# Four-axis transfer arm for press lines

**Who needs it, and why**
- Stamping shops that still hand sheet blanks from press to press. They order through line integrators, who compare price, cycle time and spare parts.

**What it must do**
- Carry 25 kg, gripper included, at 1,800 mm from its waist axis.
- Hold blanks of up to 800 × 600 mm level to 0.5° everywhere.
- Lift by at least 600 mm at 1,500 mm radius, and draw the gripper back to 600 mm radius.
- Swing through at least 280°, and turn the blank by 250° each way.
- Make 10 transfers a minute with a 90° swing, repeating to ±0.2 mm.

**What it fits**
- Our control cabinet: eight M12 threads and two 8 mm dowels on a 276 mm circle, with a central cable opening. Leads are clamped 600 mm below the top, which may carry an arm of 250 kg and its load.
- Supply: 380 V three-phase, 7 kW; air at 6 bar.
- Existing grippers: they centre on a 214 mm rim, key into a 7 mm slot and use four M8 on a 136 mm circle. Each has a 6 mm vacuum hose and a 4-pole M8 sensor plug.

**Conditions and safety**
- Oil mist and metal dust, in shift work.
- ISO 10218-1. The load stays up when power fails, and every driven axis has a hard stop.
- Any motor can be changed with the arm on its cabinet.

**Business**
- 300 arms a year.
- Works cost of at most €9,000 without the cabinet.
- We are a machine builder with our own foundry, machine shop and sheet-metal shop. We can't grind gear teeth, and our deburring tumbler takes nothing longer than 250 mm.

# The design

## What full reach costs the shoulder

I set the shoulder 115 mm ahead of the waist axis, with an 800 mm lower arm, an 850 mm forearm and the flange 90 mm beyond the wrist pivot. With the lower arm 70.4° forward and the forearm level, the radius is 115 + 754 + 850 + 90 = 1,809 mm.

In that pose the load alone asks 25 × 9.81 × 1.604 = 393 N m of the shoulder; the last 90 mm load only what keeps the blank level. The arm's own links add about 700 N m, on estimated masses. So every kilogram beyond the elbow matters.

The wrist with its load is about 36 kg. For an emergency stop I take 16 m/s², with the mass 0.2 m below the wrist pivot and 0.09 m ahead of it: 36 × (16 × 0.2 + 9.81 × 0.09) = 147, say 150 N m. Whatever keeps the blank level must hold that.

## Lifting, levelling and swinging

| Choice | Taken | Loses, and why |
|---|---|---|
| Lift | jointed arm | Column with a slide: over 600 mm of guideway in metal dust, under 25 × 9.81 × 1.8 = 441 N m from the load alone |
| Level blank | two rods and a bell crank | Fifth motor: one more reducer and drive to pay for. Belts: a pulley in the 66 mm forearm tip would pull 150/0.033 = 4.5 kN |
| Elbow drive | motor on the elbow axis | Motor at the shoulder with a drive rod: saves about 17 × 9.81 × 0.754 = 126 N m, but adds a second linkage that must carry the full elbow torque |
| Leads at the waist | up through a hollow reducer | Outside loop: at 150 mm radius, 320° needs 840 mm of slack beside the presses |

The arms lie side by side, so the forearm swings past the lower arm.

## Two parallelograms that must not fold

The first rod runs beside the lower arm, from an anchor on the turret to the crank, on arms of 295 mm. The second runs beside the forearm, from the crank to a horn on the wrist, on arms of 165 mm. Neither drives anything.

The second linkage folds flat if the forearm tilts too far. A safety-rated limit in the controller therefore keeps the forearm between 40° above and 75° below level. The rod's lever is then at least 165 × sin 29° = 80 mm, and its force at most 150/0.080 = 1.9 kN. The first rod's shortest lever is 295 × sin 25.4° = 127 mm, which gives 1.2 kN.

Both rods have right- and left-hand threads of 1.5 mm pitch. One turn changes the length by 3 mm, or the wrist's level by about 0.7° at the first rod and 1.1° at the second.

## Torque, axis by axis

| Axis | Needs | Rated / peak | Ratio |
|---|---|---|---|
| Waist | 160 kg m² (estimated) to 3.05 rad/s in 0.25 s: 1,950 N m | 950 / 2,350 N m | 36.75 × 98/35 = 102.9 |
| Shoulder | about 1,090 N m to hold full reach | 1,070 / 2,690 N m | 111 |
| Elbow | 208 N m for the load, about 370 in all | 412 / 1,029 N m | 105 |
| Flange | blank of 2.1 kg m² to 8 rad/s in 0.2 s: 84 N m | 58 / 117 N m | 79 |

The three large axes share one 1.8 kW servo with a brake. It is more than the elbow needs, and its driver limits the current to suit the reducer, but integrators then stock one spare. The flange has a 400 W servo without a brake, as gravity doesn't turn it.

Cycloidal reducers carry the links on their own main bearings. At the waist these see an estimated 3,260 N m of tilting moment, against 3,920 allowed.

The lower arm is a box with 10 mm walls. It is weakest where the harness leaves through its rear wall, with about 54 cm³ of section modulus. Even the shoulder's full peak torque gives only 2,690/54 = 50 MPa there, so stiffness sets its size.

## Iron below the elbow, aluminium beyond

At 300 a year, sand patterns pay and die-casting tools don't. Castings also spare us the long welding and straightening of fabricated arms, which serves the cost aim.

| Pieces | Material | Process, and what it asks |
|---|---|---|
| Turret, lower arm, rod anchor | ductile iron | sand casting, milled; 1.5° usual draft, 3 mm stock on seats |
| Forearm, bell crank, wrist housing | aluminium A356 | the same; about 2.6 times lighter than iron |
| Centre gear, pinion | 42CrMo4, quenched and tempered | hobbed last, so no heat treatment warps teeth that we can't grind |
| Crank and wrist shafts, rod pins | 42CrMo4 | turned; the shafts' seats ground |
| Cable tube, rods, sleeves, spacers | steel C45 | turned |
| Motor adapter; stop block | steel C45 | laser-cut, turned, pilots ground; milled |
| Base plate, stop finger | steel S355 | laser-cut, drilled; base also turned and milled |
| Valve plate, side plate, lids | steel S235 | laser-cut |
| Valve box | steel DC01, 1.5 mm | laser-cut, bent, TIG-welded |
| Tool disc, crank cap | aluminium 6061-T6 | turned, drilled; disc slotted |
| Throat plug; stop sleeves | NBR; TPU | die-cut; sawn from tube |
| Terminal board | FR4 | etched, soldered |

Servos, reducers, bearings, rod ends and their boots, seals, valves, silencer, plugs and the valve box's pane are bought. The larger castings, base plate, valve plate, rods and valve box's sheets exceed our tumbler's 250 mm, so they must be deburred by hand.

## Ends of travel

A finger under the turret meets a block on the base at about 170°, 10° beyond the range. At full speed and reach the arm brings an estimated 740 J. The finger is meant to fold at 17 to 22 kN and is then replaced. Pins with polyurethane buffers stop the shoulder and elbow about 3° beyond their ranges.

## Leads and vacuum

Leads and air hose rise through a 57 mm tube, which keeps the reducer's grease off them. A rubber plug in the turret grips them. Down to the cabinet's clamp they twist by 160° on 740 mm, or 216° a metre, so I specify torsion cable for 360°.

From the turret the harness loops round the shoulder, climbs inside the lower arm and crosses the elbow to a valve box on the forearm. The vacuum generator sits there, close to the gripper. Air at 6 bar reaches the valves by an 8 mm hose, and the generator from there by 6 mm hoses; whether that suffices for the cups is to be tested. A vacuum port and a sensor socket are in the forearm's tip.

The box has a 36 × 74 mm window over the pressure switch, a slot that lets it lift off the harness, and a spare side hole. A clear PVC pane, glued in, closes the first, a tail on the harness's slit grommet the second, and a rubber plug the third. Oil-proof putty, which isn't drawn, fills the gaps between the leads in the entry and in the cable port. The generator would blow into the box whatever the cups draw in, so its silencer sits outside. Only an O-ring in the generator's elbow holds the silencer's stem, as a collet behind the wall couldn't be released. To set the switch, one pulls out the silencer and the harness's grommet and lifts the box off.

## Building and servicing it

1. Join centre gear, waist reducer and turret; add cable tube and base.
2. Lower the waist motor with its pinion into mesh. Fit the shoulder reducer and motor, and the rod anchor.
3. Bolt on the lower arm, then the forearm with its reducer, whose screws also hold the crank's shaft, then the elbow motor.
4. Fit crank, wrist and rods, and trim the disc level.
5. Fill with grease, pull in the leads, fit the valves, seal their box, and pin each axis to set its encoder.

Each motor comes off by four screws with its gear on its shaft. The 74 mm pinion passes its 80 mm bore. The shoulder and elbow must be propped first, because their brakes leave with the motors.

## Check against the brief

| Target | Verdict |
|---|---|
| 25 kg at 1,800 mm | Reach met, 1,809 mm. Load to be tested: holding takes about 1,090 N m against 1,070 continuous, so the controller closes the brakes whenever the arm waits there |
| Level to 0.5° | To be tested under load |
| Lift 600 mm at 1,500 mm radius | Met, about 1,370 mm |
| Draw back to 600 mm | Met, 529 mm with the forearm 11° above level |
| Swing 280°, blank ±250° | Met by the axes, 320° and ±300°; to be tested with the gripper's hose and lead, which hang free from the forearm's tip and wind round with it |
| 10 transfers a minute | To be tested; a 90° swing takes about 0.8 s of the 6 s |
| ±0.2 mm | To be tested; the waist's spur gears alone give 0.2/98/36.75 × 1,800 = 0.10 mm of play |
| Cabinet and gripper fits | Met: 13.5 mm holes for eight M12 and two 8 mm dowels on 276 mm; 214 mm rim, 7 mm slots, four M8 on 136 mm, ports for the 6 mm hose and 4-pole M8 plug |
| 250 kg | Met, 225 kg by estimate |
| 7 kW | To be tested; the motors' rated output is 3 × 1.8 + 0.4 = 5.8 kW, and losses and peaks come on top. The waist's run-up ends at 1,950 × 3.05 = 5.9 kW and a full-speed lift takes 1,090 × 2.83 = 3.1 kW, so the controller must keep them apart. The flange's 220 V servo needs a neutral, still to be confirmed |
| Load stays up | Met for the arm; shoulder brake 16 × 111 = 1,776 N m, elbow 16 × 105 = 1,680 N m, against about 1,090 and 370. To be tested for the blank: the suction valve is open at rest, as one that closes would leave only a non-return valve to keep the vacuum. This costs air while the arm is off; the test must include a compressor that stops too |
| Hard stop on every driven axis | Missed at the flange, which needs a trailing stop, as its 600° are more than one turn; the stop's strength has to be worked out. Crashes at the waist, shoulder and elbow are to be tested at full speed |
| ISO 10218-1 | To be tested, after a risk assessment; the stop circuit and the safety-rated tilt limit have to be validated |
| Oil mist and dust | To be tested; reducers and pivot bearings are sealed, and rubber boots keep dust off the rod ends' linings. A pane, grommets, a plug and putty close the valve box, and the vacuum generator's exhaust is led outside. The putty must be renewed whenever a lead there is changed or the box is lifted off |
| Motors changed in place | Met: four screws each, and the 74 mm pinion has 3 mm of room all round |
| €9,000 | Not costed, which must be done before release; four motors instead of five, one common large servo and sand castings serve it |

**Weak spots still open**
- The arm shouldn't wait at full stretch under load with its brakes open. The cycle's r.m.s. shoulder torque has to be worked out; above 1,070 N m, the links must lose weight.
- With the shoulder right back, the elbow's harness loop passes only a few millimetres from the rear rod. Its clips must move, or a guide hold it off.
- The wrist's side plate is held to the housing by two M5 screws in clearance holes, so by friction. An emergency stop must show that it doesn't slip; the screws' grip has to be worked out first, and dowels added if it falls short.

I don't accept that the forearm's tilt limit has no metal behind it: if the controller fails, the rods can fold and the blank tips. A stop between forearm and wrist housing must catch both ends, and the rods have to be checked for its blow.

The model that follows has neither this stop nor the flange's yet, and both hold up its release.

design.py (build123d, millimetres) builds the pieces and their assembly, and ends with product, the parts list, where each made piece names the folder of its shop programs. Its other words: bodies: what moves as one, the first standing still; joins: how the copies of a body hold; joints: a tree, each at 0 in the pose drawn; after: joints that move first; stops: copies that meet at the end of a range; loops: pins that close a linkage; couples: gears, screws, belts and cables; cables: drawn only; order: each copy with the way it comes from, and how far; show: about six seconds of the product at work; stands: false if it is held, hung or bolted down; mounted: what a wall, door or bench holds; in_place: wound, tied or threaded where it sits; yearly: how many are made in a year; spec: the ratings, loads, sizes and flows of such a product; drives: what moves each axis; tools: tool points with their payload; unit: two parts of one bought reducer or screw. Part 1 of 4:

FILE: design.py
"""Four-axis stamping transfer arm, 25 kg, 1800 mm. The arm points to -x, the motors to -y."""
import math
from collections import namedtuple
from functools import cache

from build123d import *


def polar(r, angle, about=(0, 0)):
    return (about[0] + r * math.cos(math.radians(angle)), about[1] + r * math.sin(math.radians(angle)))


def circle_of(r, count, first=0, about=(0, 0)):
    return [polar(r, first + 360 * k / count, about) for k in range(count)]


def corners_of(a, b, about=(0, 0)):
    return [(about[0] + i * a, about[1] + j * b) for i, j in ((1, 1), (-1, 1), (-1, -1), (1, -1))]


# ---- Axes and links: places in the side view are (x, z)
SHOULDER = (-115, 280)
LOWER_ARM, LEAN = 800, 4.6  # pivot to pivot; leaning back at its zero mark
FOREARM, RISE = 850, 1  # pivot to pivot; above level at its zero mark
FOREARM_TILT = (-75, 40)  # from level: a safety-rated limit of the controller, within which the upper rod runs clear
ELBOW = polar(LOWER_ARM, 90 - LEAN, SHOULDER)
WRIST = polar(FOREARM, 180 - RISE, ELBOW)
FLANGE_X = -90  # flange axis, from the wrist pivot
REAR_ARM = polar(295, 25)  # rod anchor from the shoulder, and the crank's rear arm
HORN = polar(165, 111)  # wrist horn, and the crank's front arm
ANCHOR_PIN = (SHOULDER[0] + REAR_ARM[0], SHOULDER[1] + REAR_ARM[1])
STOCK = 3  # machining allowance on castings
DRAFT = 1.5
LEAD = 0.5  # lead-in chamfer of seats and shafts
BREAK = 0.3  # chamfer on cut edges that a hand meets; it isn't drawn on the castings
PLAY = 0.04  # off the diameter of spigots and slip fits
G6 = -0.015  # on the diameter of journals: their inner rings stand still under the load, and slide on by hand
P7, M6 = -0.04, -0.02  # on the diameter of seats for outer rings; the lighter press is for the thin-section bearing
H6 = 0.015  # off the diameter of the spigots that centre a motor on its reducer
F8 = 0.09  # on the diameter of large, circle-milled seats for spigots
# A dowel beside a spigot is a diamond pin, with its lands across the radius: it sets the angle, and gives 0.1 or more along the radius
Diamond = namedtuple("Diamond", "d shank head land")
CARRIER_PIN, ADAPTER_PIN = Diamond(8, 12, 12, 1.6), Diamond(6, 9, 15, 1)  # the head is PLAY under d
P6 = 0.02  # on the diameter of their shanks, which are pressed into H7 holes
SEAL_LEAD = 20  # degrees, on the tapers that open a shaft seal's lip

# ---- Screws: clearance hole, head diameter, key and coarse pitch
CLEAR = {3: 3.4, 4: 4.5, 5: 5.5, 6: 6.6, 8: 9, 10: 11, 12: 13.5}
HEAD = {3: 5.5, 4: 7, 5: 8.5, 6: 10, 8: 13, 10: 16, 12: 18}
KEY = {3: 2.5, 4: 3, 5: 4, 6: 5, 8: 6, 10: 8, 12: 10}
PITCH = {3: 0.5, 4: 0.7, 5: 0.8, 6: 1, 8: 1.25, 10: 1.5, 12: 1.75}
CORD, GROOVE = 2, (2.7, 1.55)  # O-rings in face grooves: width and depth
PLUG_D, PLUG_PITCH, PLUG_L, PLUG_SUNK = 10, 1, 8, 3  # DIN 906 grease plugs: each reducer is filled on its motor side and drained on its output side
CLIP_BORE, CLIP_RISE, CLIP_REACH, CLIP_W, CLIP_FOOT = 25, 15.5, 24, 15, 2  # DIN 3016 clips on the harness
ZERO_PIN = 6  # a pin through two holes, which line up at the zero mark, sets each axis's encoder
STOP_PIN, STOP_SEAT, STOP_BOSS = (20, 50), 26, 44  # shoulder and elbow stops, 3 degrees beyond each end of the range
STOP_PRESS = -0.035  # on the diameter of their seats: the low limit of P7, for ISO 8734 m6 pins
STOP_SLEEVE = (19, 32, 20)  # polyurethane buffer, stretched over the pin

# ---- Servos: 130 mm frame (110 spigot, 4 x M8 on 145) and 60 mm frame (50 spigot, 4 x M5 on 70)
Servo = namedtuple("Servo", "frame length flange spigot spigot_l bolt screw shaft shaft_l key key_l")
BIG = Servo(130, 195, 14, 110, 5, 72.5, 8, 22, 40, 6, 25)
SMALL = Servo(60, 96, 8, 50, 3, 35, 5, 14, 28, 5, 16)
BRAKE_Z, ENCODER_Z = -122, -160  # where the brake and the encoder cap of the large servo begin
POWER_SOCKET, SIGNAL_SOCKET = (82, -100), (57, -179)  # height over the shaft, and place along it
PLUG_RISE, PLUG_REACH = 58, 48

# ---- Base
BASE_D, BASE_T, BASE_SEAT_Z, BASE_HOLE = 298, 22, 20, 104
FLOOR_BOLTS, FLOOR_DOWELS = circle_of(138, 8, 22.5), circle_of(138, 2, 90)
BLOCK, BLOCK_X = (22, 32, 36), 138  # waist stop block
BLOCK_Z, BLOCK_SCREWS, BLOCK_SCREW_Z = 16, [(BLOCK_X, -8), (BLOCK_X, 8)], 8.5  # it stands in a notch, which takes the blow, and is screwed from below
WAIST_ZERO, CARRIER_DOWEL = polar(138, 101), (76, 0)
WAIST_DRAIN, WAIST_DRAIN_D, WAIST_DRAIN_Z = (15, 61), 8, 10  # from the carrier's face, through the base, to a plug in its far rim
TUBE_D, TUBE_BORE, TUBE_FLANGE, TUBE_FLANGE_T, TUBE_TOP = 65, 57, 100, 4, 132  # cable tube, open at its foot
TUBE_LEAD, TUBE_MOUTHS = 2, (3, 1)  # the taper for its seal, and the chamfers of its bore at foot and top
TUBE_SCREWS = circle_of(43, 4, 45)
THROAT_D, THROAT_Z, THROAT_T = 74, 134, 8  # a rubber plug in the turret grips the leads, holds them off the tube, and keeps oil out of it
LEADS = {"air": ((0, 0), 8), **{name: (polar(20, angle), d) for name, angle, d in (  # place in that plug, and diameter
    ("waist power", 339, 10), ("shoulder power", 22, 10), ("shoulder encoder", 61, 7), ("earth", 91, 4), ("flange power", 121, 7),
    ("flange encoder", 154, 6), ("valve box", 187, 7), ("elbow encoder", 222, 7), ("elbow power", 261, 10), ("waist encoder", 300, 7))}}

# ---- Turret levels
TURRET_Z, LEDGE_Z, DECK_Z, ROOF_Z, SHELF_Z = 80, 116, 146, 138, 162

# ---- Waist: hollow cycloidal reducer 36.75 to 1 behind a spur stage
DRUM_D, DRUM_Z, BAND_Z = 250, 25, 38
WAIST_CARRIER_D, WAIST_SPIGOT = 190, 206
WAIST_CASE_BOLTS = circle_of(113, 14, 180 / 14)[1:-1]
WAIST_CARRIER_BOLTS = circle_of(76, 9, 20)
MODULE, GEAR_TEETH, PINION_TEETH, BACKLASH = 2, 98, 35, 0.1
WAIST_MOTOR_X = MODULE * (GEAR_TEETH + PINION_TEETH) / 2
GEAR_Z, GEAR_W, GEAR_BORE = 113, 20, 80
GEAR_SCREWS = circle_of(73, 6)
GEAR_BEARING, GEAR_FLOAT = (100, 125, 13), 0.5  # its inner ring floats on the turret's hub
PINION_Z, PINION_W, PINION_HUB, PINION_TOP = 112, 22, 40, SHELF_Z - BIG.spigot_l - 1
WAIST_RATIO, SHOULDER_RATIO, ELBOW_RATIO, FLANGE_RATIO = 36.75, 111, 105, 79

# ---- Turret
SKIRT_R, DECK_R, COWL_R, NOSE_Z = 126, 111, 132, 101
COWL_BACK_Y, BOWL_FLOOR_Y, HOOD_JOINT_Y, GREASE_FLOOR_Y, ADAPTER_SEAT_Y = 104, 56, 48, 36, 26
HOOD_SIDE = [(*SHOULDER, COWL_R), (-132, 91, 8), (56, 89, 6), (44, 152, 20)]  # circles that the outline runs round
HOOD_NEAR = [(SHOULDER[0] + 8, SHOULDER[1] - 1, COWL_R - 3), (-136, 91, 8), (54, 89, 6), (42, 152, 20)]  # the same, at y = -100
BOWL, BOWL_LIP_Y = [(-150, 325, 66), (-124, 250, 92), (-88, 240, 94), (-79, 323, 66)], -88
SEAT_BACK, SEAT_BACK_Y, SCALLOP_Y = 248, 49, 42  # the bowl's floor rises behind the reducer's seat, and again round its screws
BUTTRESS = [(108, (88, -112), (106, -62)), (160, (61, -78), (58, 0)), (244, (28, 12), (28, 26))]  # from the foot to the cowl's rear: level, and two corners
FOOT_CORNER = [(20, -120, 0), (72, -126, 5), (121, -68, 8), (120, -30, 0), (20, -30, 0)]
CHEEK = [(-100, 40, 0), (-86, 170, 200), (-56, 300, 16), (-4, 314, 16), (2, 350, 25), (41, 386, 16), (41, 620, 0), (-160, 620, 0), (-160, 40, 0)]  # (y, z, radius) at the cowl's front
CHEEK_X, CHEEK_FALL = -222, 0.48  # the cheek's outline falls toward the rear
FACET = [(-246, 52, 0), (-260, 52, 0), (-260, -88, 0), (-223, -88, 0)]
LEAD_PORT = ((8, 24, 166), (66, 24, 246), 36)  # motor leads through the cowl's rear wall
SHELF, GEAR_BOX, GEAR_BOX_Z, PINION_ROOM = (138, 136, 14), (108, 96), 99, 80
SIDE_FLAT_Y, SIDE_PAD_Y, SIDE_PAD = -127, -113, 24
SIDE_PADS, SIDE_HOLES = [(-42, 131), (38, 131)], [(-47, 101), (47, 101)]
# The finger meets the block at 170 degrees. At full speed and reach the arm brings 740 J: the finger folds at 17 to 22 kN and takes 580 J,
# the brake takes 340 J on the same way, and the finger is then changed. Its top edge bears on a ledge of the turret
FINGER_X, FINGER_T, FINGER_TOP = -142, 10, 116
FINGER_SCREWS = [(y, 105) for y in (-31, -20, 20, 31)]
FINGER = [(-8, 42, 2), (8, 42, 2), (15, 94, 6), (38, 94, 3), (38, FINGER_TOP, 5), (-38, FINGER_TOP, 5), (-38, 94, 3), (-15, 94, 6)]
ZERO_R = 142  # zero-pin holes over the shoulder
WAIST_LUG_Z = (84, 100)  # the waist's zero lug
SHOULDER_STOP_R, SHOULDER_LUGS, SHOULDER_LUG_Y = 140, (46.5, 267), 135  # two lugs on the lower arm's hub meet one pin behind the cowl
SHOULDER_STOP = polar(SHOULDER_STOP_R, 352, SHOULDER)
TURRET_CLIP, WINDOW_SILL = (32, 120), 148
HARNESS_WINDOW = [(-36, WINDOW_SILL, 4), (30, WINDOW_SILL, 14), (30, 200, 10), (10, 200, 8)]
ANCHOR_T, ANCHOR_FOOT, ANCHOR_EYE_Y = 30, (92, 134), 154
ANCHOR_SIDE = [(70, 112, 10), (114, 112, 10), (420, 190, -300), (*ANCHOR_PIN, 25), (80, 165, 20)]
ANCHOR_POCKET = [(94, 205, 23), (420, 190, -300), (136, 343, 20)]
ANCHOR_SCREWS, ANCHOR_DOWELS = corners_of(19, 19, ANCHOR_FOOT), circle_of(22, 2, 0, ANCHOR_FOOT)
WAIST_PLUG, WAIST_PLUG_Y, SHOULDER_PLUG, SHOULDER_PLUG_X = (151, 133), -49, (43, SHOULDER[1]), -242

# ---- Cycloidal reducers with a central input, along their own z from the motor's flange
Reducer = namedtuple("Reducer", "d flange_z flange_t spigot spigot_l body body_z out out_z bolts screw out_bolts out_screw sun planet gear_z gear_t")
J2 = Reducer(244, 56, 28, 190, 8, 190, 106, 160, 116, circle_of(108, 12, 15), 12, circle_of(58, 12, 15), 12, 20, 54, 45, 9)
J3 = Reducer(159, 50, 20, 128, 5, 128, 85, 112, 95, circle_of(72.5, 16, 11.25), 6, circle_of(44, 9), 10, 20, 44, 45, 9)
J4 = Reducer(122, 72, 11, 94, 6, 100, 105, 96, 117, [polar(55.5, 45 + 90 * k + a) for k in range(4) for a in (-11, 0, 11)], 5, circle_of(42, 10), 6, 14, 30, 60, 6)
J2_Y, J3_Y, J4_Z = 10, 15, 14  # motor flanges
J4_FLATS = 108
ADAPTER, ADAPTER_CORNER, ADAPTER_SPIGOT = 178, 22, 130
ADAPTER_SCREWS, ADAPTER_DOWEL = corners_of(69, 69), (-80, 52)

# ---- Lower arm, from the shoulder, along z
ARM_SIDE = [(0, 0, 104), (296, 203, -250), (927, 420, -900), (1, LOWER_ARM, 75), (2000, 250, 2100)]
ARM_NEAR_Y, ARM_PARTING_Y, ARM_HUB_Y, ARM_HEAD_Y, ARM_WALL, ARM_SLOPE = 96, 112, 190, 160, 10, 9
ARM_TAPER = (270, 590)  # the far face falls from the hub's height to the head's between these
ARM_RELIEF_R, ARM_RELIEF_Y, ARM_LUG_Y = 135, 109, 87
HEAD_RELIEF, RIB_R, RIB_Y = 176, 108, 70  # the step round the elbow's reducer, and the curved rib under it, whose ends are the elbow's stops
ARM_ROOM = (147, 700)  # the hollow's ends
ARM_PORTS = [(-24, 200), (-27, 445)]  # the harness's way in, and a hand hole, in the far face
ARM_PORT_W, ARM_PORT_L = 46, (80, 66)
ARM_EXIT, ARM_EXIT_AT = (34, 60), (133, 560)  # its way out, in the rear wall under the high clip
LOW_CLIP, HIGH_CLIP, HIGH_CLIP_X, EARTH_AT, EARTH_Y = (0, 118), (118, 625), 51, (26, 122), ARM_HUB_Y - 2
LOW_CLIP_TURN, HIGH_CLIP_TURN = 5, 20  # degrees about their screws, toward their loops
HUB_POCKET, HUB_FLOOR_Y, HEAD_FLOOR_Y = 138, 148, 128
DRAIN_PLUG = (0, -8)  # the shoulder's drain opens into the carrier's centre bore, whichever way the carrier is bolted on
ELBOW_DRAIN, ELBOW_DRAIN_Y, ELBOW_OUTLET_X = (-8, LOWER_ARM), 119, -75  # from the elbow carrier's middle to a plug in the head's front
COVER_D, COVER_T, COVER_SCREWS = 166, 2, circle_of(77.5, 4, 45)

# ---- Bell crank and rods
CRANK_SIDE = [(0, 0, 42), (219, -89, -190), (*REAR_ARM, 26), (29, -821, 1000), (*HORN, 26), (-243, 20, -200)]
CRANK_POCKET = [(6, 78, 32), (219, -89, -190), (211, 132, 27), (-3, 144, 33)]
CRANK_Y, CRANK_T, CRANK_HUB_Y, CRANK_HUB_BACK, CRANK_HUB_D = 166, 28, 162, 218, 84
CRANK_BEARING, CRANK_BEARING_Y = (30, 62, 17.25, 16, 14), (173, 213)  # 30206
CAP_SCREWS, CAP_T = circle_of(36.5, 4, 45), 12
STUB_FLANGE_T, STUB_NECK, STUB_LEAD, CRANK_NUT, CRANK_THREAD = 14, 40, 1.5, (30, 1.5, 44, 10.7), 15  # GUK 30
ROD_Y, ROD_D, ROD_BORE, ROD_PITCH, ROD_ENGAGED, ROD_THREAD = 97.5, 20, 11, 1.5, 28, 52
EYE_D, EYE_W, BALL_D, BALL_W, EYE_REACH = 46, 18, 34.93, 25, 77  # female rod end M20 x 1.5
PIN_D, PIN_HEAD, PIN_HEAD_T, PIN_SEAT, SPACER_D, SPACER_T = 20, 28, 4, 14, 26, 6
SPACER_FOOT, HORN_WASHER = (36, 4), (13, 24, 2.5)  # they spread the pin screws' 32 kN on the aluminium, to 55 and 105 MPa
BOSS_D, BOSS_Y = 50, ROD_Y + BALL_W / 2 + SPACER_T

# ---- Forearm, from the elbow, with its top face along x
ROOT_R, TIP_R, RING_R, FOREARM_WALL, FLANGE_WALL = 86, 33, 81, 6, 8
FOREARM_NEAR_Y, FOREARM_PARTING_Y, FOREARM_FAR_Y, WEB_Y = -45, 12, 48, (-33, 27)
TOP_SLOPE = math.degrees(math.asin((ROOT_R - TIP_R) / FOREARM))
TIP = polar(FOREARM, 180 - TOP_SLOPE)
FOREARM_SIDE = [(0, 0, ROOT_R), (*TIP, TIP_R), (-660, -1726, -1750)]
FOREARM_SCOOP = [FOREARM_SIDE[0], (-786, 54, 32), FOREARM_SIDE[2]]
FOREARM_ROOM = [(-108, -35, 22), (-108, 64, 22), (-787, 55, 31), FOREARM_SIDE[2]]
FOREARM_RING_Y, TIP_BACK_Y, TIP_HOLE = J3_Y + J3.flange_z, 35, 34
MOTOR_RECESS = 136
ELBOW_ZERO_R = 95
ELBOW_LUG = polar(ELBOW_ZERO_R, 270 - TOP_SLOPE + RISE)
ELBOW_PLUG, ELBOW_PLUG_Z = (0, 36), ROOT_R - 2
ELBOW_STOPS, ELBOW_EAR_Y = (17.5, 198), 62  # the directions of two stop pins, and the top of their ears
EYEBOLT = (-24, 27)  # thread for a DIN 580 M12 eyebolt, 340 kg, over the centre of mass in the zero pose
FOREARM_CLIP, FOREARM_CLIP_Z, FOREARM_CLIP_TURN = (-100, -2), ROOT_R - 2, 35  # turned about its screw toward the loop
OVAL, OVAL_AT = (40, 24), (-380, 43)
EXIT_PLATE, EXIT_AT, EXIT_Y, EXIT_HOLE, EXIT_HOLE_D = (80, 46, 2), (-754, 55), -37, (-796, 58), 24
EXIT_SCREWS = [*corners_of(30, 17, (-750, 55)), (-773, 55)]
HAND_HOLE, HAND_HOLE_AT = (38, 22), (-744, 55)  # under the exit plate
VACUUM_PORT, TOOL_SOCKET, PORT_PAD, PORT_Y = (-755, 55), (-733, 55), (48, 24), 28  # for the gripper, in the far web opposite the hand hole
PORT_REACH = 15  # of both, into the forearm
BELLY_SLOTS, BELLY_SLOT = (-662, -104), (40, 16)
WRIST_BEARING, WRIST_BEARING_Y, WRIST_SEAL, WRIST_ABUTMENT = (20, 47, 15.25, 14, 12), (-37, 27), 28, 41  # 30204
PAD_TOP = ROOT_R + 2
BOX, BOX_AT, BOX_CORNER, BOX_T, BOX_FOOT = (304, 110, 84), (-329, -18), 35, 1.5, 16
VALVE_PLATE = (BOX[0] + 2 * BOX_FOOT, BOX[1] + 2, 5)
PLATE_SCREWS = corners_of(140, 16, (BOX_AT[0], -3))
FOOT_SCREWS = corners_of(BOX[0] / 2 + 9.5, 38, BOX_AT)
CABLE_PORT, CABLE_PORT_D = (-238, 0), 30  # from the box into the forearm
BOX_ENTRY, BOX_ENTRY_D, BOX_SLOT = (0, 24), 30, 24  # (y, height) in the rear wall; a slot under it lets the box lift off the harness
WINDOW, WINDOW_X = (36, 74), -378  # pressure switch window, on the far side
PANE = (48, 80, 2)  # the rim of its pane, which lies outside
SIDE_EXIT, SIDE_EXIT_D = (-462, 13), 18  # beside it, a way out for the leads of a gripper with valves of its own; plugged until then
VALVE, VALVE_AT, VALVE_HOLES = (44, 27, 18), (-440, -48), [(-17.5, -9), (17.5, -9)]  # two valves, stacked
VALVES = ("suction", "blow-off")  # from the plate up, as the vacuum generator's ports lie
VALVE_PORTS, HOSES = (-18, -3), (8, 6)  # supply and outlet
EJECTOR, EJECTOR_AT, EJECTOR_HOLES = (64, 22, 36), (WINDOW_X, 20), [(-25, 0), (25, 0)]
EXHAUST, EXHAUST_D = (EJECTOR_AT[0] + EJECTOR[0] / 2 + 12, 16), 12  # (x, height) where the generator blows out through the box's far side; its silencer's stem
BOARD, BOARD_AT, BOARD_LIFT = (100, 46, 1.6), (-300, -44), 12
BOARD_HOLES = corners_of(46, 19)
TERMINALS = {"cabinet": (26, 17), "tool": (4, 17), "suction": (-9, 17), "blow-off": (-19, 17), "switch": (-31, 17)}  # places on the board

# ---- Wrist, from its pivot
HOUSING_R, HOUSING_FLAT_Y, HOUSING_STEP_Z = 61, -48.5, -32
WRIST_SHIM = 0.5  # chosen so that the side plate lies flat on the housing when the nut is tight
HOUSING_Z = J4_Z - J4.flange_z
HOUSING_FACETS = [(270, 51), (218, 54), (142, 54), (0, 52)]  # direction, and distance from the flange axis
HORN_SIDE = [(*HORN, 26), (-102, -10, 18), (-40, -24, 18), (0, 0, 28), (169, 156, -200)]
HORN_Y, HORN_BACK_Y = 40, ROD_Y - BALL_W / 2 - SPACER_T
SIDE_PLATE_T, SIDE_PLATE_SCREWS, TIE_HOLES = 6, [(-99, -11), (-59, -11)], [(-61, 7), (-85, 7)]
SIDE_PLATE = [(0, 0, 33), (-41, 34, -20), (-104, 8, 6), (-104, -16, 6), (-34, -42, -20)]
FLANGE_PLUG, FLANGE_PLUG_Y = (FLANGE_X, -42), -58
BATTERY = ((-52, -SMALL.frame / 2), (-30, -6), (18, 106))  # encoder battery box: x, y from the flange axis, and z
TIE_LEVELS, TIE = (70, 84), (4.8, 1.3)
COUPLING, COUPLING_AT = (12, 10, 34), (-112, -41, 28)  # in the flange motor's power lead
WRIST_FACE_Y, WRIST_NUT, WRIST_THREAD, WRIST_CENTRE = 38, (20, 1, 32, 9.6), 14, (4, 3.5)  # GUK 20; centre hole, across and deep
HORN_SCREW_Y = 52
DISC_D, DISC_T, DISC_TURN, DISC_BORE = 214, 10, 6, 40
DISC_SLOT, DISC_SLOT_R, DISC_ARC_R, DISC_ARC, DISC_TAPS = 7, (60, 96), 91, 26, circle_of(68, 4, 51)
DISC_DOWEL = (30, 0)  # clocks the disc on the reducer; a gripper centres on the disc's turned rim and keys into a radial slot
FLANGE_ZERO, FLANGE_ZERO_Z = polar(66, 90 + DISC_TURN, (FLANGE_X, 0)), -27  # a pin through one of the disc's radial slots enters this hole under the horn


# ======================================================================== Outlines and machined features
UP = (Align.CENTER, Align.CENTER, Align.MIN)
WAYS = {"+X": (1, 0, 0), "-X": (-1, 0, 0), "+Y": (0, 1, 0), "-Y": (0, -1, 0), "+Z": (0, 0, 1), "-Z": (0, 0, -1)}


def side(y):
    """A sketch plane for (x, z) at y. It faces -y."""
    return Plane.XZ.offset(-y)


def level(z):
    return Plane.XY.offset(z)


def spans(circles, inset=0):
    """The straights of a belt run anticlockwise round circles (x, y, r); it passes inside those with a negative r."""
    out = []
    for (x0, y0, r0), (x1, y1, r1) in zip(circles, circles[1:] + circles[:1]):
        way = math.degrees(math.atan2(y1 - y0, x1 - x0) - math.asin((r1 - r0) / math.hypot(x1 - x0, y1 - y0)))
        out.append((polar(r0 - inset, way - 90, (x0, y0)), polar(r1 - inset, way - 90, (x1, y1)), way))
    return out


def belt(circles, inset=0):
    """The face inside that belt."""
    runs, edges = spans(circles, inset), []
    for (x, y, r), (_, start, way_in), (end, stop, way_out) in zip(circles, runs[-1:] + runs, runs):
        if r:
            turn = (way_out - way_in) % 360 if r > 0 else -((way_in - way_out) % 360)
            edges.append(Edge.make_three_point_arc(start, polar(r - inset, way_in + turn / 2 - 90, (x, y)), end))
        edges.append(Edge.make_line(end, stop))
    return Face(Wire(edges))


def rounded(points):
    """The circles of an anticlockwise polygon with rounded corners (x, y, radius)."""
    out = []
    for a, (x, y, r), b in zip(points[-1:] + points, points, points[1:] + points[:1]):
        way = math.degrees(math.atan2(y - a[1], x - a[0]))
        turn = (math.degrees(math.atan2(b[1] - y, b[0] - x)) - way + 180) % 360 - 180
        out.append((*polar(r / math.cos(math.radians(turn / 2)), way + turn / 2 + math.copysign(90, turn), (x, y)), math.copysign(r, turn)))
    return out


def pad(w, h, r, at=(0, 0)):
    return [(*spot, r) for spot in corners_of(w / 2 - r, h / 2 - r, at)]


def slot(long, wide, at, angle=0):
    return [(*polar((long - wide) / 2, angle + a, at), wide / 2) for a in (0, 180)]


def arc_slot(r, wide, middle, span, about=(0, 0)):
    """The face of a curved slot."""
    a, b, w = middle - span / 2, middle + span / 2, wide / 2
    tips = [polar(w, angle + way, polar(r, angle, about)) for angle, way in ((b, 90), (a, -90))]
    arcs = [(polar(r + w, a, about), polar(r + w, middle, about), polar(r + w, b, about)), (polar(r + w, b, about), tips[0], polar(r - w, b, about)),
            (polar(r - w, b, about), polar(r - w, middle, about), polar(r - w, a, about)), (polar(r - w, a, about), tips[1], polar(r + w, a, about))]
    return Face(Wire([Edge.make_three_point_arc(*arc) for arc in arcs]))


def lean(height, angle=DRAFT):
    return height * math.tan(math.radians(angle))


def drafted(circles, plane, *steps, mode=Mode.ADD):
    """A body through one outline at several places (along the plane's axis, inset)."""
    loft([plane(at) * belt(circles, inset) for at, inset in steps], ruled=True, mode=mode)


def boss(spot, d, plane, foot, top, angle=DRAFT, edge=0):
    """A round boss, d across at its foot."""
    base = plane(foot)
    way = plane(top).origin - base.origin
    cone = Solid.make_cone(d / 2, d / 2 - lean(way.length, angle), way.length, Plane(base.from_local_coords(spot), z_dir=way))
    return cone.fillet(edge, [cone.edges().filter_by(GeomType.CIRCLE).sort_by(SortBy.RADIUS)[0]]) if edge else cone


def turned(profile, mode=Mode.ADD):
    """Revolves points (r, z) about z."""
    revolve(Plane.XZ * Face(Wire.make_polygon(profile)), Axis.Z, mode=mode)


def rod(d, start, end):
    way = Vector(end) - Vector(start)
    return Solid.make_cylinder(d / 2, way.length, Plane(start, z_dir=way))


def point(face, at, spot):
    """The point at a spot of the plane that lies square to face, at the coordinate at."""
    out = list(spot)
    out.insert("XYZ".index(face[1]), at)
    return Vector(*out)


# A machined feature, cut into the face that looks that way; at is its coordinate, spots are the other two.
Cut = namedtuple("Cut", "name kind face at spots d depth more")


def tapped(name, face, at, spots, d, depth, pitch=None, through=False):
    return Cut(name, "tap", face, at, spots, d, depth, {"pitch": pitch or PITCH[d], "through": through})


def drilled(name, face, at, spots, d, depth, through=True):
    return Cut(name, "drill", face, at, spots, d, depth, {"through": through})


def sunk(name, face, at, spots, d, depth):
    return Cut(name, "sink", face, at, spots, d, depth, {})


def reamed(name, face, at, spots, d, depth, through=True):
    return Cut(name, "ream", face, at, spots, d, depth, {"through": through})


def bored(name, face, at, spot, d, depth, was=0, island=0, seat=False):
    """A round recess; was: the diameter that is open before; a seat has a lead-in, or that many times the usual one."""
    return Cut(name, "bore", face, at, [spot], d, depth, {"was": was, "island": island, "seat": seat})


def eased(name, face, at, spot, d):
    """The lead-in of a seat that is bored from its other end."""
    return Cut(name, "edge", face, at, [spot], d, LEAD, {"seat": True, "island": 0})


def milled(name, face, at, spots, size, depth):
    """A rectangular flat (width, height, corner radius)."""
    return Cut(name, "flat", face, at, spots, size, depth, {})


def machine(cuts):
    tools = []
    for cut in cuts:
        inward = -Vector(WAYS[cut.face])
        for spot in cut.spots:
            top = point(cut.face, cut.at, spot)
            if cut.kind == "flat":
                plane = {"X": Plane.YZ.offset, "Y": side, "Z": level}[cut.face[1]](cut.at)
                tools.append(Solid.extrude(plane * belt(pad(*cut.d, spot)), inward * cut.depth))
                continue
            r, core, lead = cut.d / 2, cut.more.get("island", 0) / 2, LEAD * cut.more.get("seat", False)
            profile = [(core + lead, 0), (r + lead, 0), (r, lead), (r, cut.depth), (core, cut.depth), (core, lead)] if core else [(0, 0), (r + lead, 0), (r, lead), (r, cut.depth), (0, cut.depth)]
            if core:
                profile[0] = (core - lead, 0)
            if cut.kind == "tap" and not cut.more["through"]:
                pilot, floor = r - cut.more["pitch"] / 2, cut.depth + 2.5 * cut.more["pitch"]
                profile[-1:] = [(pilot, cut.depth), (pilot, floor), (0, floor)]
            if cut.kind == "drill" and not cut.more["through"]:  # the drill's point
                profile[-1] = (0, cut.depth + 0.3 * cut.d)
            if cut.kind == "ream" and not cut.more["through"]:  # the drill goes deeper than the reamer
                pilot = r - (0.1 if cut.d < 12 else 0.15)
                profile[-1:] = [(pilot, cut.depth), (pilot, cut.depth + 1), (0, cut.depth + 1)]
            section = Face(Wire.make_polygon(list(dict.fromkeys(profile))))
            tools.append(Plane(top, z_dir=inward) * Solid.revolve(Plane.XZ * section, 360, Axis.Z))
    if tools:
        add(tools, mode=Mode.SUBTRACT)


def shifted(spots, by):
    return [(a + by[0], b + by[1]) for a, b in spots]


# ======================================================================== Castings, as they leave the sand
def creases(part):
    """The edges at which two faces meet at an angle."""
    faces = {}
    for face in part.faces():
        for edge in face.edges():
            faces.setdefault(edge, []).append(face)
    return [e for e, f in faces.items() if len(f) == 2 and f[0].normal_at(e @ 0.5).get_angle(f[1].normal_at(e @ 0.5)) > 8]


@cache
def turret_hood():
    """The cowl round the shoulder, with its two cheeks."""
    with BuildPart() as hood:
        loft([side(COWL_BACK_Y) * belt(HOOD_SIDE, 2), side(HOOD_JOINT_Y) * belt(HOOD_SIDE), side(-100) * belt(HOOD_NEAR)], ruled=True)
        fall = Vector(1, 0, -CHEEK_FALL)
        add(Solid.extrude((Plane.YZ.offset(CHEEK_X) * belt(rounded(CHEEK))).translate(fall * -50), fall * 360), mode=Mode.SUBTRACT)
        drafted(BOWL, side, *[(y, lean(y - BOWL_LIP_Y, 1)) for y in (BOWL_FLOOR_Y, -140)], mode=Mode.SUBTRACT)
        fillet([e for e in creases(hood.part) if (e @ 0.5).Y < 45], 2.8)
        fillet(hood.faces().sort_by(Axis.Y)[-1].edges(), 3)
        extrude(level(180) * belt(rounded(FACET)), 200, mode=Mode.SUBTRACT)
    return hood.part


@cache
def turret_outside():
    motor, seat_y = (WAIST_MOTOR_X, 0), ADAPTER_SEAT_Y - STOCK
    with BuildPart() as shelf:
        drafted(pad(*SHELF, motor), level, (SHELF_Z - 14, 0), (SHELF_Z + STOCK, lean(17)))
        fillet(shelf.faces().sort_by(Axis.Z)[0].edges(), 2)
    with BuildPart() as gear_box:
        drafted(pad(*GEAR_BOX, 22, (WAIST_MOTOR_X - 2, 0)), level, (GEAR_BOX_Z, 0), (SHELF_Z - 8, 0))
        fillet(gear_box.faces().sort_by(Axis.Z)[0].edges(), 6)
    with BuildPart() as skirt:
        turned([(0, TURRET_Z - STOCK), (SKIRT_R, TURRET_Z - STOCK), (SKIRT_R, LEDGE_Z - 3), (DECK_R, LEDGE_Z), (DECK_R - 1, DECK_Z - 1), (0, DECK_Z - 1)])
        fillet([e for e in skirt.edges().filter_by(GeomType.CIRCLE) if (e @ 0).Z > TURRET_Z], 4)
    with BuildPart() as apron:  # the skirt rises to the bowl's lip ahead of the pads
        turned([(0, LEDGE_Z - 10), (SKIRT_R, LEDGE_Z - 10), (SKIRT_R, LEDGE_Z - 4), (SKIRT_R - 12, DECK_Z - 0.5), (0, DECK_Z - 0.5)])
        fillet([e for e in apron.edges().filter_by(GeomType.CIRCLE) if (e @ 0).Z > LEDGE_Z - 8], 5)
        extrude(level(90) * belt(pad(100, 140, 14, (-106, -66))), 70, mode=Mode.INTERSECT)
    with BuildPart() as buttress:
        loft([level(z) * belt(rounded([(14, near[1] - 1, 3), (*near, 6), (*rear, 6), (14, rear[1], 3)])) for z, near, rear in BUTTRESS], ruled=True)
    with BuildPart() as turret:
        add(turret_hood())
        extrude(level(60) * belt(pad(300, 200, 10, (-100, 62))), NOSE_Z - 60, mode=Mode.SUBTRACT)  # relief under the nose
        add([skirt.part, apron.part, shelf.part, gear_box.part, buttress.part])
        extrude(level(TURRET_Z + 4) * belt(rounded(FOOT_CORNER)), 27)
        extrude(level(WAIST_LUG_Z[0]) * belt(pad(30, 40, 4, (WAIST_ZERO[0], WAIST_ZERO[1] - 11))), WAIST_LUG_Z[1] - WAIST_LUG_Z[0])
        add(boss(SHOULDER_STOP, STOP_BOSS + 2, side, HOOD_JOINT_Y, COWL_BACK_Y, 1, 3))
        extrude(level(ROOF_Z) * belt(pad(56, 120, 8, (80, 0))), 12)  # under the shelf
        extrude(side(BOSS_Y + STOCK) * belt(pad(66, 66, 11, ANCHOR_FOOT)), BOSS_Y + STOCK - GEAR_BOX[1] / 2 + 4)
        drafted(pad(116, 28, 4, (0, 98)), side, (-100, -1), (SIDE_FLAT_Y, 0))
        for spot in SIDE_PADS:
            extrude(side(-92) * belt(pad(SIDE_PAD, SIDE_PAD, 2, spot)), -92 - SIDE_PAD_Y + STOCK)
        extrude(Plane.YZ.offset(FINGER_X - STOCK) * belt(pad(78, 24, 4, (0, 105))), 30)
        drafted(pad(36, 30, 6, (SHOULDER[0], SHOULDER[1] + ZERO_R - 7)), side, (ARM_LUG_Y - 4, 0), (66, 1))  # zero lug
        extrude(level(WINDOW_SILL - 16) * belt(pad(50, 36, 4, (TURRET_CLIP[0] - 16, TURRET_CLIP[1] - 8))), 16)  # sill for the harness clip
        drafted(pad(ADAPTER - 6, ADAPTER - 6, 24, SHOULDER), side, (BOWL_FLOOR_Y + 1, -1), (seat_y, 0))
        add(boss(SHOULDER, SEAT_BACK, side, BOWL_FLOOR_Y + 1, SEAT_BACK_Y, 10, 3))
        add([boss(spot, 26, side, SEAT_BACK_Y + 1, SCALLOP_Y, 12, 4) for spot in shifted(J2.bolts, SHOULDER)])
        for angle in (90 * k + way * 15 for k in range(4) for way in (-1, 1)):  # ribs from these bosses to the motor's pad
            drafted(slot(26, 7, polar(94, angle, SHOULDER), angle), side, (SEAT_BACK_Y + 1, 0), (SCALLOP_Y + 2, 1.2))
        drafted(pad(32, 20, 4, (SHOULDER[0] - 95, SHOULDER[1])), side, (SEAT_BACK_Y + 1, 0), (SHOULDER_PLUG[0] - 9, 1))  # rib round the grease passage
        add(boss(WAIST_PLUG, 22, side, -38, -GEAR_BOX[1] / 2 - 3, 10, 1))
        extrude(side(COWL_BACK_Y + 30) * belt(rounded(HARNESS_WINDOW)), COWL_BACK_Y + 30 - 20, mode=Mode.SUBTRACT)
    return turret.part


@cache
def turret_rooms():
    """The gear room with its throat, the pinion's room, and the port for the motor leads."""
    hub, boss_z = GEAR_BEARING[0] / 2 + STOCK, GEAR_Z + GEAR_W - GEAR_BEARING[2] - STOCK
    r, throat = WAIST_SPIGOT / 2, THROAT_D / 2 - STOCK
    with BuildPart() as room:
        turned([(0, 60), (r - STOCK, 60), (r - STOCK, TURRET_Z + 5), (r + 0.5, TURRET_Z + 9), (r + 0.5, ROOF_Z - 4), (r - 4, ROOF_Z), (hub, ROOF_Z), (hub, boss_z), (throat, boss_z), (throat, DECK_Z + 8), (0, DECK_Z + 8)])
        add(rod(64, (-3, 8, DECK_Z), (-3, 8, 190)))  # where the leads part
    return room.part, rod(PINION_ROOM, (WAIST_MOTOR_X, 0, GEAR_BOX_Z + 7), (WAIST_MOTOR_X, 0, SHELF_Z + 20)), rod(LEAD_PORT[2], *LEAD_PORT[:2])


@cache
def turret_casting():
    case_y, (x, z) = J2_Y + J2.flange_z, SHOULDER
    with BuildPart() as turret:
        add(turret_outside())
        add(list(turret_rooms()), mode=Mode.SUBTRACT)
        add([rod(d, (x, y, z), (x, COWL_BACK_Y + 1, z)) for d, y in ((J2.d - 3, case_y + STOCK), (J2.out, GREASE_FLOOR_Y), (ADAPTER_SPIGOT - 2 * STOCK, 0))], mode=Mode.SUBTRACT)
    return turret.part


def arm_taper(inset):
    """All that lies behind the lower arm's far face."""
    face = [(ARM_HUB_Y - inset, -200, 0), (300, -200, 0), (300, 1000, 0), (ARM_HEAD_Y - inset, 1000, 0), (ARM_HEAD_Y - inset, ARM_TAPER[1], 900), (ARM_HUB_Y - inset, ARM_TAPER[0], 900)]
    return Solid.extrude(Plane.YZ.offset(-200) * belt(rounded(face)), (400, 0, 0))


def arm_body(near_y, inset, edges):
    far = ARM_HUB_Y + 5
    with BuildPart() as arm:
        drafted(ARM_SIDE, side, (near_y, inset + lean(ARM_PARTING_Y - near_y, 3)), (ARM_PARTING_Y, inset), (far, inset + lean(far - ARM_PARTING_Y, ARM_SLOPE)))
        add(arm_taper(inset), mode=Mode.SUBTRACT)
        fillet([e for e in creases(arm.part) if (e @ 0.5).Y > ARM_HEAD_Y - inset - 1], edges[1])
        fillet(arm.faces().sort_by(Axis.Y)[0].edges(), edges[0])
    return arm.part


@cache
def lower_arm_outside():
    elbow = (0, LOWER_ARM)
    with BuildPart() as rib:  # curved rib under the elbow
        loft([side(y) * arc_slot(RIB_R, wide, 270, 48, elbow) for y, wide in ((ARM_NEAR_Y + 6, 18), (RIB_Y, 15))], ruled=True)
        fillet(rib.faces().sort_by(Axis.Y)[0].edges(), 4)
    with BuildPart() as lug:
        drafted(pad(56, 18, 8, polar(ZERO_R + 2, 90 + LEAN)), side, (ARM_NEAR_Y + 4, 0), (ARM_LUG_Y, 1))
        fillet(lug.faces().sort_by(Axis.Y)[0].edges(), 3)
    with BuildPart() as arm:
        add(arm_body(ARM_NEAR_Y, 0, (8, 9)))
        add(boss((0, 0), 2 * ARM_RELIEF_R + 2, side, ARM_NEAR_Y - 8, ARM_RELIEF_Y, 3), mode=Mode.SUBTRACT)
        add([rib.part, lug.part])
        for angle in SHOULDER_LUGS:
            outline = [(*polar(90, angle), 22), (*polar(SHOULDER_STOP_R, angle), 11)]
            drafted(outline, side, *[(y, lean(abs(y - ARM_PARTING_Y))) for y in (ARM_RELIEF_Y, ARM_PARTING_Y, SHOULDER_LUG_Y)])
        extrude(side(HIGH_CLIP[0] + CLIP_REACH + 6) * belt(pad(16, 22, 3, (HIGH_CLIP_X - 8, HIGH_CLIP[1] + 3))), CLIP_REACH + 13)  # pad for the harness clip; a core forms it without draft
        add(boss((0, 0), HUB_POCKET + 6, side, ARM_HUB_Y + 1, HUB_FLOOR_Y + STOCK, 2), mode=Mode.SUBTRACT)
        add(boss(elbow, J3.out - 2 * STOCK, side, ARM_HEAD_Y + 1, HEAD_FLOOR_Y + STOCK, 2, 3), mode=Mode.SUBTRACT)
        add(boss(elbow, J3.out - 2 * STOCK, side, ARM_NEAR_Y - 1, J3_Y + J3.out_z - STOCK, 2, 3), mode=Mode.SUBTRACT)
    return arm.part


@cache
def lower_arm_cores():
    """The long room with its two ports and the harness's exit, and the recess for the shoulder reducer; both reach out into prints."""
    with BuildPart() as room:
        add(arm_body(ARM_NEAR_Y + ARM_WALL, ARM_WALL, (4, 4)))
        extrude(side(200) * belt(pad(220, ARM_ROOM[1] - ARM_ROOM[0], 10, (-20, sum(ARM_ROOM) / 2))), 120, mode=Mode.INTERSECT)
        for port, long in zip(ARM_PORTS, ARM_PORT_L):
            drafted(slot(long, ARM_PORT_W, port, 90), side, (130, -1), (ARM_HUB_Y + 25, 1))
        extrude(Plane.YZ.offset(10) * belt(pad(*ARM_EXIT, 16, ARM_EXIT_AT)), 60)
    with BuildPart() as recess:
        add(boss((0, 0), J2.body - 2, side, J2_Y + J2.body_z, ARM_RELIEF_Y - 25, 2))
        add(boss((0, 0), J2.out - 2 * STOCK, side, ARM_PARTING_Y, J2_Y + J2.out_z - STOCK, 2, 3))
    return room.part, recess.part


@cache
def lower_arm_casting():
    with BuildPart() as arm:
        add(lower_arm_outside())
        add(list(lower_arm_cores()), mode=Mode.SUBTRACT)
    return arm.part


@cache
def forearm_outside():
    near, parting, far = FOREARM_NEAR_Y, FOREARM_PARTING_Y, FOREARM_FAR_Y
    with BuildPart() as arm:
        drafted(FOREARM_SIDE, side, (near, lean(parting - near, 1.2)), (parting, 0), (far + 3, lean(far + 3 - parting, 1.2)))
        extrude(level(-120) * belt(rounded([(-900, TIP_BACK_Y, 0), (100, far + 2, 0), (100, 80, 0), (-900, 80, 0)])), 240, mode=Mode.SUBTRACT)
        fillet(creases(arm.part), 2.5)
        for face, web in zip((near - 1, far + 3), WEB_Y):  # scooped sides between the flanges
            with BuildPart(mode=Mode.PRIVATE) as scoop:
                drafted(FOREARM_SCOOP, side, (face, 5.5), (web, 13))
                fillet(scoop.faces().filter_by(Plane.XZ).sort_by_distance((0, 0, 0))[0].edges(), 9)
            add(scoop.part, mode=Mode.SUBTRACT)
        drafted(pad(EXIT_PLATE[0] - 4, EXIT_PLATE[1] - 2, 5, EXIT_AT), side, (WEB_Y[0] + 1, 0), (EXIT_Y - STOCK, 0.5))
        drafted(pad(*PORT_PAD, 8, HAND_HOLE_AT), side, (WEB_Y[1] - 1, 0), (PORT_Y + STOCK, 0.5))
        add(boss((0, 0), 2 * RING_R + 2, side, 20, FOREARM_RING_Y + STOCK, 1.2))
        for angle in ELBOW_STOPS:
            drafted([(*polar(60, angle), 30), (*polar(RIB_R, angle), STOP_BOSS / 2)], side, (parting, 0), (ELBOW_EAR_Y, lean(ELBOW_EAR_Y - parting, 1.2)))
        drafted(pad(VALVE_PLATE[0], 10, 2, (BOX_AT[0], PAD_TOP + STOCK - 4)), side, (-36, lean(48)), (parting, 0), (36, lean(24)))
        drafted(pad(2 * MOTOR_RECESS, MOTOR_RECESS, 12, (MOTOR_RECESS / 2, 0)), side, (near - 1, -lean(58)), (parting, 0), mode=Mode.SUBTRACT)
        extrude(level(-120) * belt(rounded([(36, near - 1, 0), (110, near - 1, 0), (110, parting, 0), (46, parting, 0)])), 240, mode=Mode.SUBTRACT)  # the flanges run out behind the motor
        add(boss(TIP, 2 * TIP_R - 7, side, WEB_Y[1], TIP_BACK_Y + STOCK))
        add([boss(TIP, TIP_HOLE + 2 * lean(abs(y - parting), 2), side, y, parting, 2) for y in (near - 1, far)], mode=Mode.SUBTRACT)
        add(boss((0, 0), BIG.spigot - 4, side, FOREARM_RING_Y + STOCK + 1, parting - 1, 2), mode=Mode.SUBTRACT)
        drafted(pad(26, 30, 3, (ELBOW_LUG[0], ELBOW_LUG[1] + 6)), side, (far + 2, 0), (FOREARM_RING_Y - 1, 0.5))  # zero lug
    return arm.part

@cache
def forearm_core():
    """The long room; the oval, the hand hole and the far web's core hole reach out into prints."""
    inner = (WEB_Y[0] + FOREARM_WALL, WEB_Y[1] - FOREARM_WALL)
    with BuildPart() as room:
        drafted(FOREARM_ROOM, side, (inner[0], FLANGE_WALL + 1), (inner[1], FLANGE_WALL))
        fillet(creases(room.part), 4)
        drafted(slot(*OVAL, OVAL_AT), side, (FOREARM_NEAR_Y - 20, 0.8), (FOREARM_PARTING_Y, -1), (FOREARM_FAR_Y + 15, 0.4))
        drafted(slot(*HAND_HOLE, HAND_HOLE_AT), side, (FOREARM_NEAR_Y - 20, 0.8), (-20, -0.4))
        drafted(slot(50, 34, (-150, 20)), side, (15, -0.6), (FOREARM_FAR_Y + 20, 0.8))  # core hole in the far web
    return room.part


@cache
def forearm_casting():
    with BuildPart() as arm:
        add(forearm_outside())
        add(forearm_core(), mode=Mode.SUBTRACT)
    return arm.part


def webbed(outline, pocket, near, thick, web):
    """A plate of I-section, parted in its middle."""
    mid = near + thick / 2
    with BuildPart() as plate:
        drafted(outline, side, (near, lean(thick / 2, 2)), (mid, 0), (near + thick, lean(thick / 2, 2)))
        fillet(creases(plate.part), 3)
        for way in (-1, 1):
            with BuildPart(mode=Mode.PRIVATE) as hollow:
                drafted(pocket, side, (mid + way * (thick / 2 + 1), 8), (mid + way * web / 2, 10))
                fillet(hollow.faces().filter_by(Plane.XZ).sort_by(SortBy.AREA)[0].edges(), 4)
            add(hollow.part, mode=Mode.SUBTRACT)
    return plate.part


@cache
def bell_crank_casting():
    mid = CRANK_Y + CRANK_T / 2
    with BuildPart() as crank:
        add(webbed(CRANK_SIDE, CRANK_POCKET, CRANK_Y, CRANK_T, 8))
        add([boss((0, 0), CRANK_HUB_D + 3, side, mid, top) for top in (CRANK_HUB_Y - STOCK, CRANK_HUB_BACK + STOCK)])
        for eye in (REAR_ARM, HORN):
            add([boss(eye, BOSS_D + 4, side, mid, BOSS_Y - STOCK, 3), boss(eye, BOSS_D + 4, side, mid, CRANK_Y + CRANK_T + 2, 3, 3)])
        add(boss((0, 0), 52, side, CRANK_HUB_Y - STOCK, mid, 3), mode=Mode.SUBTRACT)
        add(boss((0, 0), 52 + 2 * lean(CRANK_HUB_BACK + CRANK_HUB_Y - 2 * mid, 3), side, CRANK_HUB_BACK + STOCK, mid, 3), mode=Mode.SUBTRACT)
    return crank.part


@cache
def rod_anchor_casting():
    mid = BOSS_Y + 1 + ANCHOR_T / 2
    with BuildPart() as anchor:
        add(webbed(ANCHOR_SIDE, ANCHOR_POCKET, BOSS_Y + 1, ANCHOR_T, 8))
        drafted(pad(66, 66, 11, ANCHOR_FOOT), side, (BOSS_Y - STOCK, lean(19)), (mid, 0), (BOSS_Y + ANCHOR_T + STOCK, lean(17)))
        add([boss(ANCHOR_PIN, BOSS_D + 2, side, mid, BOSS_Y - STOCK, 3), boss(ANCHOR_PIN, BOSS_D + 2, side, mid, ANCHOR_EYE_Y, 3, 4)])
    return anchor.part


def wrist_housing_core(prints=0):
    """The stepped bore for motor and reducer, with prints of that length."""
    with BuildPart() as core:
        add([rod(d, (FLANGE_X, 0, HOUSING_Z - STOCK - prints), (FLANGE_X, 0, top)) for d, top in ((SMALL.spigot - 2 * STOCK, J4_Z + STOCK + prints), (80, HOUSING_Z + 18))])
    return core.part


@cache
def wrist_housing_casting():
    axis, foot, top = (FLANGE_X, 0), HOUSING_Z - STOCK, J4_Z - 2
    with BuildPart() as horn:
        drafted(HORN_SIDE, side, (HORN_Y, 0), (HORN_BACK_Y - 4, lean(35)))
        fillet(creases(horn.part), 4)
        add([boss(spot, 42, side, HORN_BACK_Y - 8, HORN_BACK_Y + STOCK, 5) for spot in (HORN, (0, 0))])
        add(boss((0, 0), 36, side, HORN_Y + 2, WRIST_FACE_Y - STOCK, 5))
        add(boss(HORN, 38, side, HORN_Y - 1, HORN_Y + 9, 10, 2), mode=Mode.SUBTRACT)
        with BuildPart(mode=Mode.PRIVATE) as pocket:
            drafted([(-82, 38, 12), (-42, 38, 12), (-57, 108, 11)], side, (HORN_BACK_Y, 0), (HORN_Y + 10, 2))
            fillet(pocket.faces().sort_by(Axis.Y)[0].edges(), 4)
        add(pocket.part, mode=Mode.SUBTRACT)
    with BuildPart() as housing:
        add(boss(axis, 2 * HOUSING_R, level, foot, top, 1, 3))
        for angle, reach in HOUSING_FACETS:
            cut = rounded([(reach, 40, 0), (reach, HOUSING_STEP_Z + 6, 10), (HOUSING_R + 6, HOUSING_STEP_Z - 6, 0), (HOUSING_R + 6, 40, 0)])
            add(Pos(*axis) * Rot(0, 0, angle) * Solid.extrude(side(60) * belt(cut), (0, -120, 0)), mode=Mode.SUBTRACT)
        add(horn.part)
        extrude(level(top - 1) * belt(pad(SMALL.frame + 4, SMALL.frame + 4, 6, axis)), 3 + STOCK)  # motor pad
        add(wrist_housing_core(1), mode=Mode.SUBTRACT)
    return housing.part


# ======================================================================== Machined castings
def plug_port(name, face, at, spot, reach):
    return [sunk(f"{name} spot face", face, at + 6 * int(face[0] + "1"), [spot], 15, 6), drilled(f"{name} passage", face, at, [spot], 6, reach),
            tapped(f"{name} thread", face, at, [spot], PLUG_D, PLUG_L + 2, PLUG_PITCH)]


def outlet(name, face, at, spot, d, reach):
    """A port in a rim, with its plug sunk."""
    return [drilled(f"{name} passage", face, at, [spot], d, reach, through=False), tapped(f"{name} thread", face, at, [spot], PLUG_D, PLUG_SUNK + PLUG_L + 2, PLUG_PITCH)]


def stop_seat(at, spot):
    return bored("stop pin seat", "+Y", at, spot, STOP_PIN[0] + STOP_PRESS, STOP_SEAT, seat=True)


def motor_screws(servo, about=(0, 0)):
    return circle_of(servo.bolt, 4, 45, about)


CASE_Y, GEAR_TOP = J2_Y + J2.flange_z, GEAR_Z + GEAR_W
BEARING_Z = GEAR_TOP - GEAR_BEARING[2]
TURRET_CUTS = [
    bored("foot face", "-Z", TURRET_Z - STOCK, (0, 0), 2 * SKIRT_R + 4, STOCK, was=WAIST_SPIGOT - 8),
    bored("reducer seat", "-Z", TURRET_Z, (0, 0), WAIST_SPIGOT + F8, 9, was=WAIST_SPIGOT - 8, seat=True),
    bored("hub face", "-Z", BEARING_Z - STOCK, (0, 0), GEAR_BEARING[0] + 10, STOCK, was=66),
    bored("gear bearing seat", "-Z", BEARING_Z, (0, 0), GEAR_BEARING[0] + 46, GEAR_BEARING[2] + GEAR_FLOAT, island=GEAR_BEARING[0] - PLAY, seat=2),
    bored("tube seal seat", "-Z", BEARING_Z, (0, 0), TUBE_D + 20, 10, was=66, seat=True),
    bored("throat plug seat", "-Z", BEARING_Z + 10, (0, 0), THROAT_D, THROAT_Z + THROAT_T - BEARING_Z - 10, was=66, seat=2),
    tapped("waist reducer screws", "-Z", TURRET_Z, WAIST_CASE_BOLTS, 10, 19),
    reamed("waist zero hole", "-Z", WAIST_LUG_Z[0], [WAIST_ZERO], ZERO_PIN, WAIST_LUG_Z[1] - WAIST_LUG_Z[0]),
    bored("shoulder reducer recess", "+Y", COWL_BACK_Y, SHOULDER, J2.d + 2, COWL_BACK_Y - CASE_Y - STOCK, was=J2.d - 6),
    bored("shoulder reducer face", "+Y", CASE_Y + STOCK, SHOULDER, J2.d + 2, STOCK, was=J2.out - 4),
    bored("shoulder reducer seat", "+Y", CASE_Y, SHOULDER, J2.spigot, J2.spigot_l + 1, was=J2.out - 4, seat=True),
    bored("adapter seat", "+Y", GREASE_FLOOR_Y, SHOULDER, ADAPTER_SPIGOT, GREASE_FLOOR_Y - ADAPTER_SEAT_Y + 1, was=ADAPTER_SPIGOT - 8),
    tapped("shoulder reducer screws", "+Y", CASE_Y, shifted(J2.bolts, SHOULDER), 12, 15),
    milled("anchor face", "+Y", BOSS_Y + STOCK, [ANCHOR_FOOT], (72, 72, 11), STOCK),
    tapped("anchor screws", "+Y", BOSS_Y, ANCHOR_SCREWS, 10, 18),
    reamed("anchor dowels", "+Y", BOSS_Y, ANCHOR_DOWELS, 8, 11, through=False),
    stop_seat(COWL_BACK_Y, SHOULDER_STOP),
    milled("adapter face", "-Y", ADAPTER_SEAT_Y - STOCK, [SHOULDER], (ADAPTER, ADAPTER, 26), STOCK),
    bored("adapter O-ring seat", "-Y", ADAPTER_SEAT_Y, SHOULDER, ADAPTER_SPIGOT + 2 * GROOVE[0], GROOVE[1], was=ADAPTER_SPIGOT - 8),
    tapped("adapter screws", "-Y", ADAPTER_SEAT_Y, shifted(ADAPTER_SCREWS, SHOULDER), 10, 17),
    reamed("adapter dowel", "-Y", ADAPTER_SEAT_Y, shifted([ADAPTER_DOWEL], SHOULDER), ADAPTER_PIN.d, ADAPTER_PIN.shank, through=False),
    milled("side pads", "-Y", SIDE_PAD_Y - STOCK, SIDE_PADS, (SIDE_PAD + 8, SIDE_PAD + 3, 5), STOCK),
    tapped("side pad threads", "-Y", SIDE_PAD_Y, SIDE_PADS, 8, 9),
    tapped("bracket threads", "-Y", SIDE_FLAT_Y, SIDE_HOLES, 8, 10),
    reamed("zero hole", "-Y", 66, [(SHOULDER[0], SHOULDER[1] + ZERO_R)], ZERO_PIN, ARM_LUG_Y - 4 - 66),
    *plug_port("waist plug", "-Y", WAIST_PLUG_Y, WAIST_PLUG, 19),
    milled("motor shelf", "+Z", SHELF_Z + 5, [(WAIST_MOTOR_X, 0)], (SHELF[0] + 2, SHELF[1] + 2, 11), 5),
    bored("waist motor seat", "+Z", SHELF_Z, (WAIST_MOTOR_X, 0), BIG.spigot, BIG.spigot_l + 1, was=PINION_ROOM - 4, seat=True),
    tapped("inner waist motor screws", "+Z", SHELF_Z, motor_screws(BIG, (WAIST_MOTOR_X, 0))[1:3], 8, 14),
    tapped("outer waist motor screws", "+Z", SHELF_Z, motor_screws(BIG, (WAIST_MOTOR_X, 0))[::3], 8, 14, through=True),
    milled("finger seat", "-X", FINGER_X - 20, [(0, FINGER_TOP - 15)], (84, 30, 5.5), 20),
    tapped("finger screws", "-X", FINGER_X, FINGER_SCREWS, 6, 12),
    *plug_port("shoulder plug", "-X", SHOULDER_PLUG_X, SHOULDER_PLUG, 50),
]
TURRET_JIG_CUTS = [tapped("clip screw", "+Z", WINDOW_SILL, [TURRET_CLIP], 6, 10)]


def make_turret():
    with BuildPart() as turret:
        add(turret_casting())
        machine(TURRET_CUTS + TURRET_JIG_CUTS)
    return turret.part


HEAD_AT, ELBOW_OUTLET = (0, LOWER_ARM), (ELBOW_DRAIN_Y, LOWER_ARM)
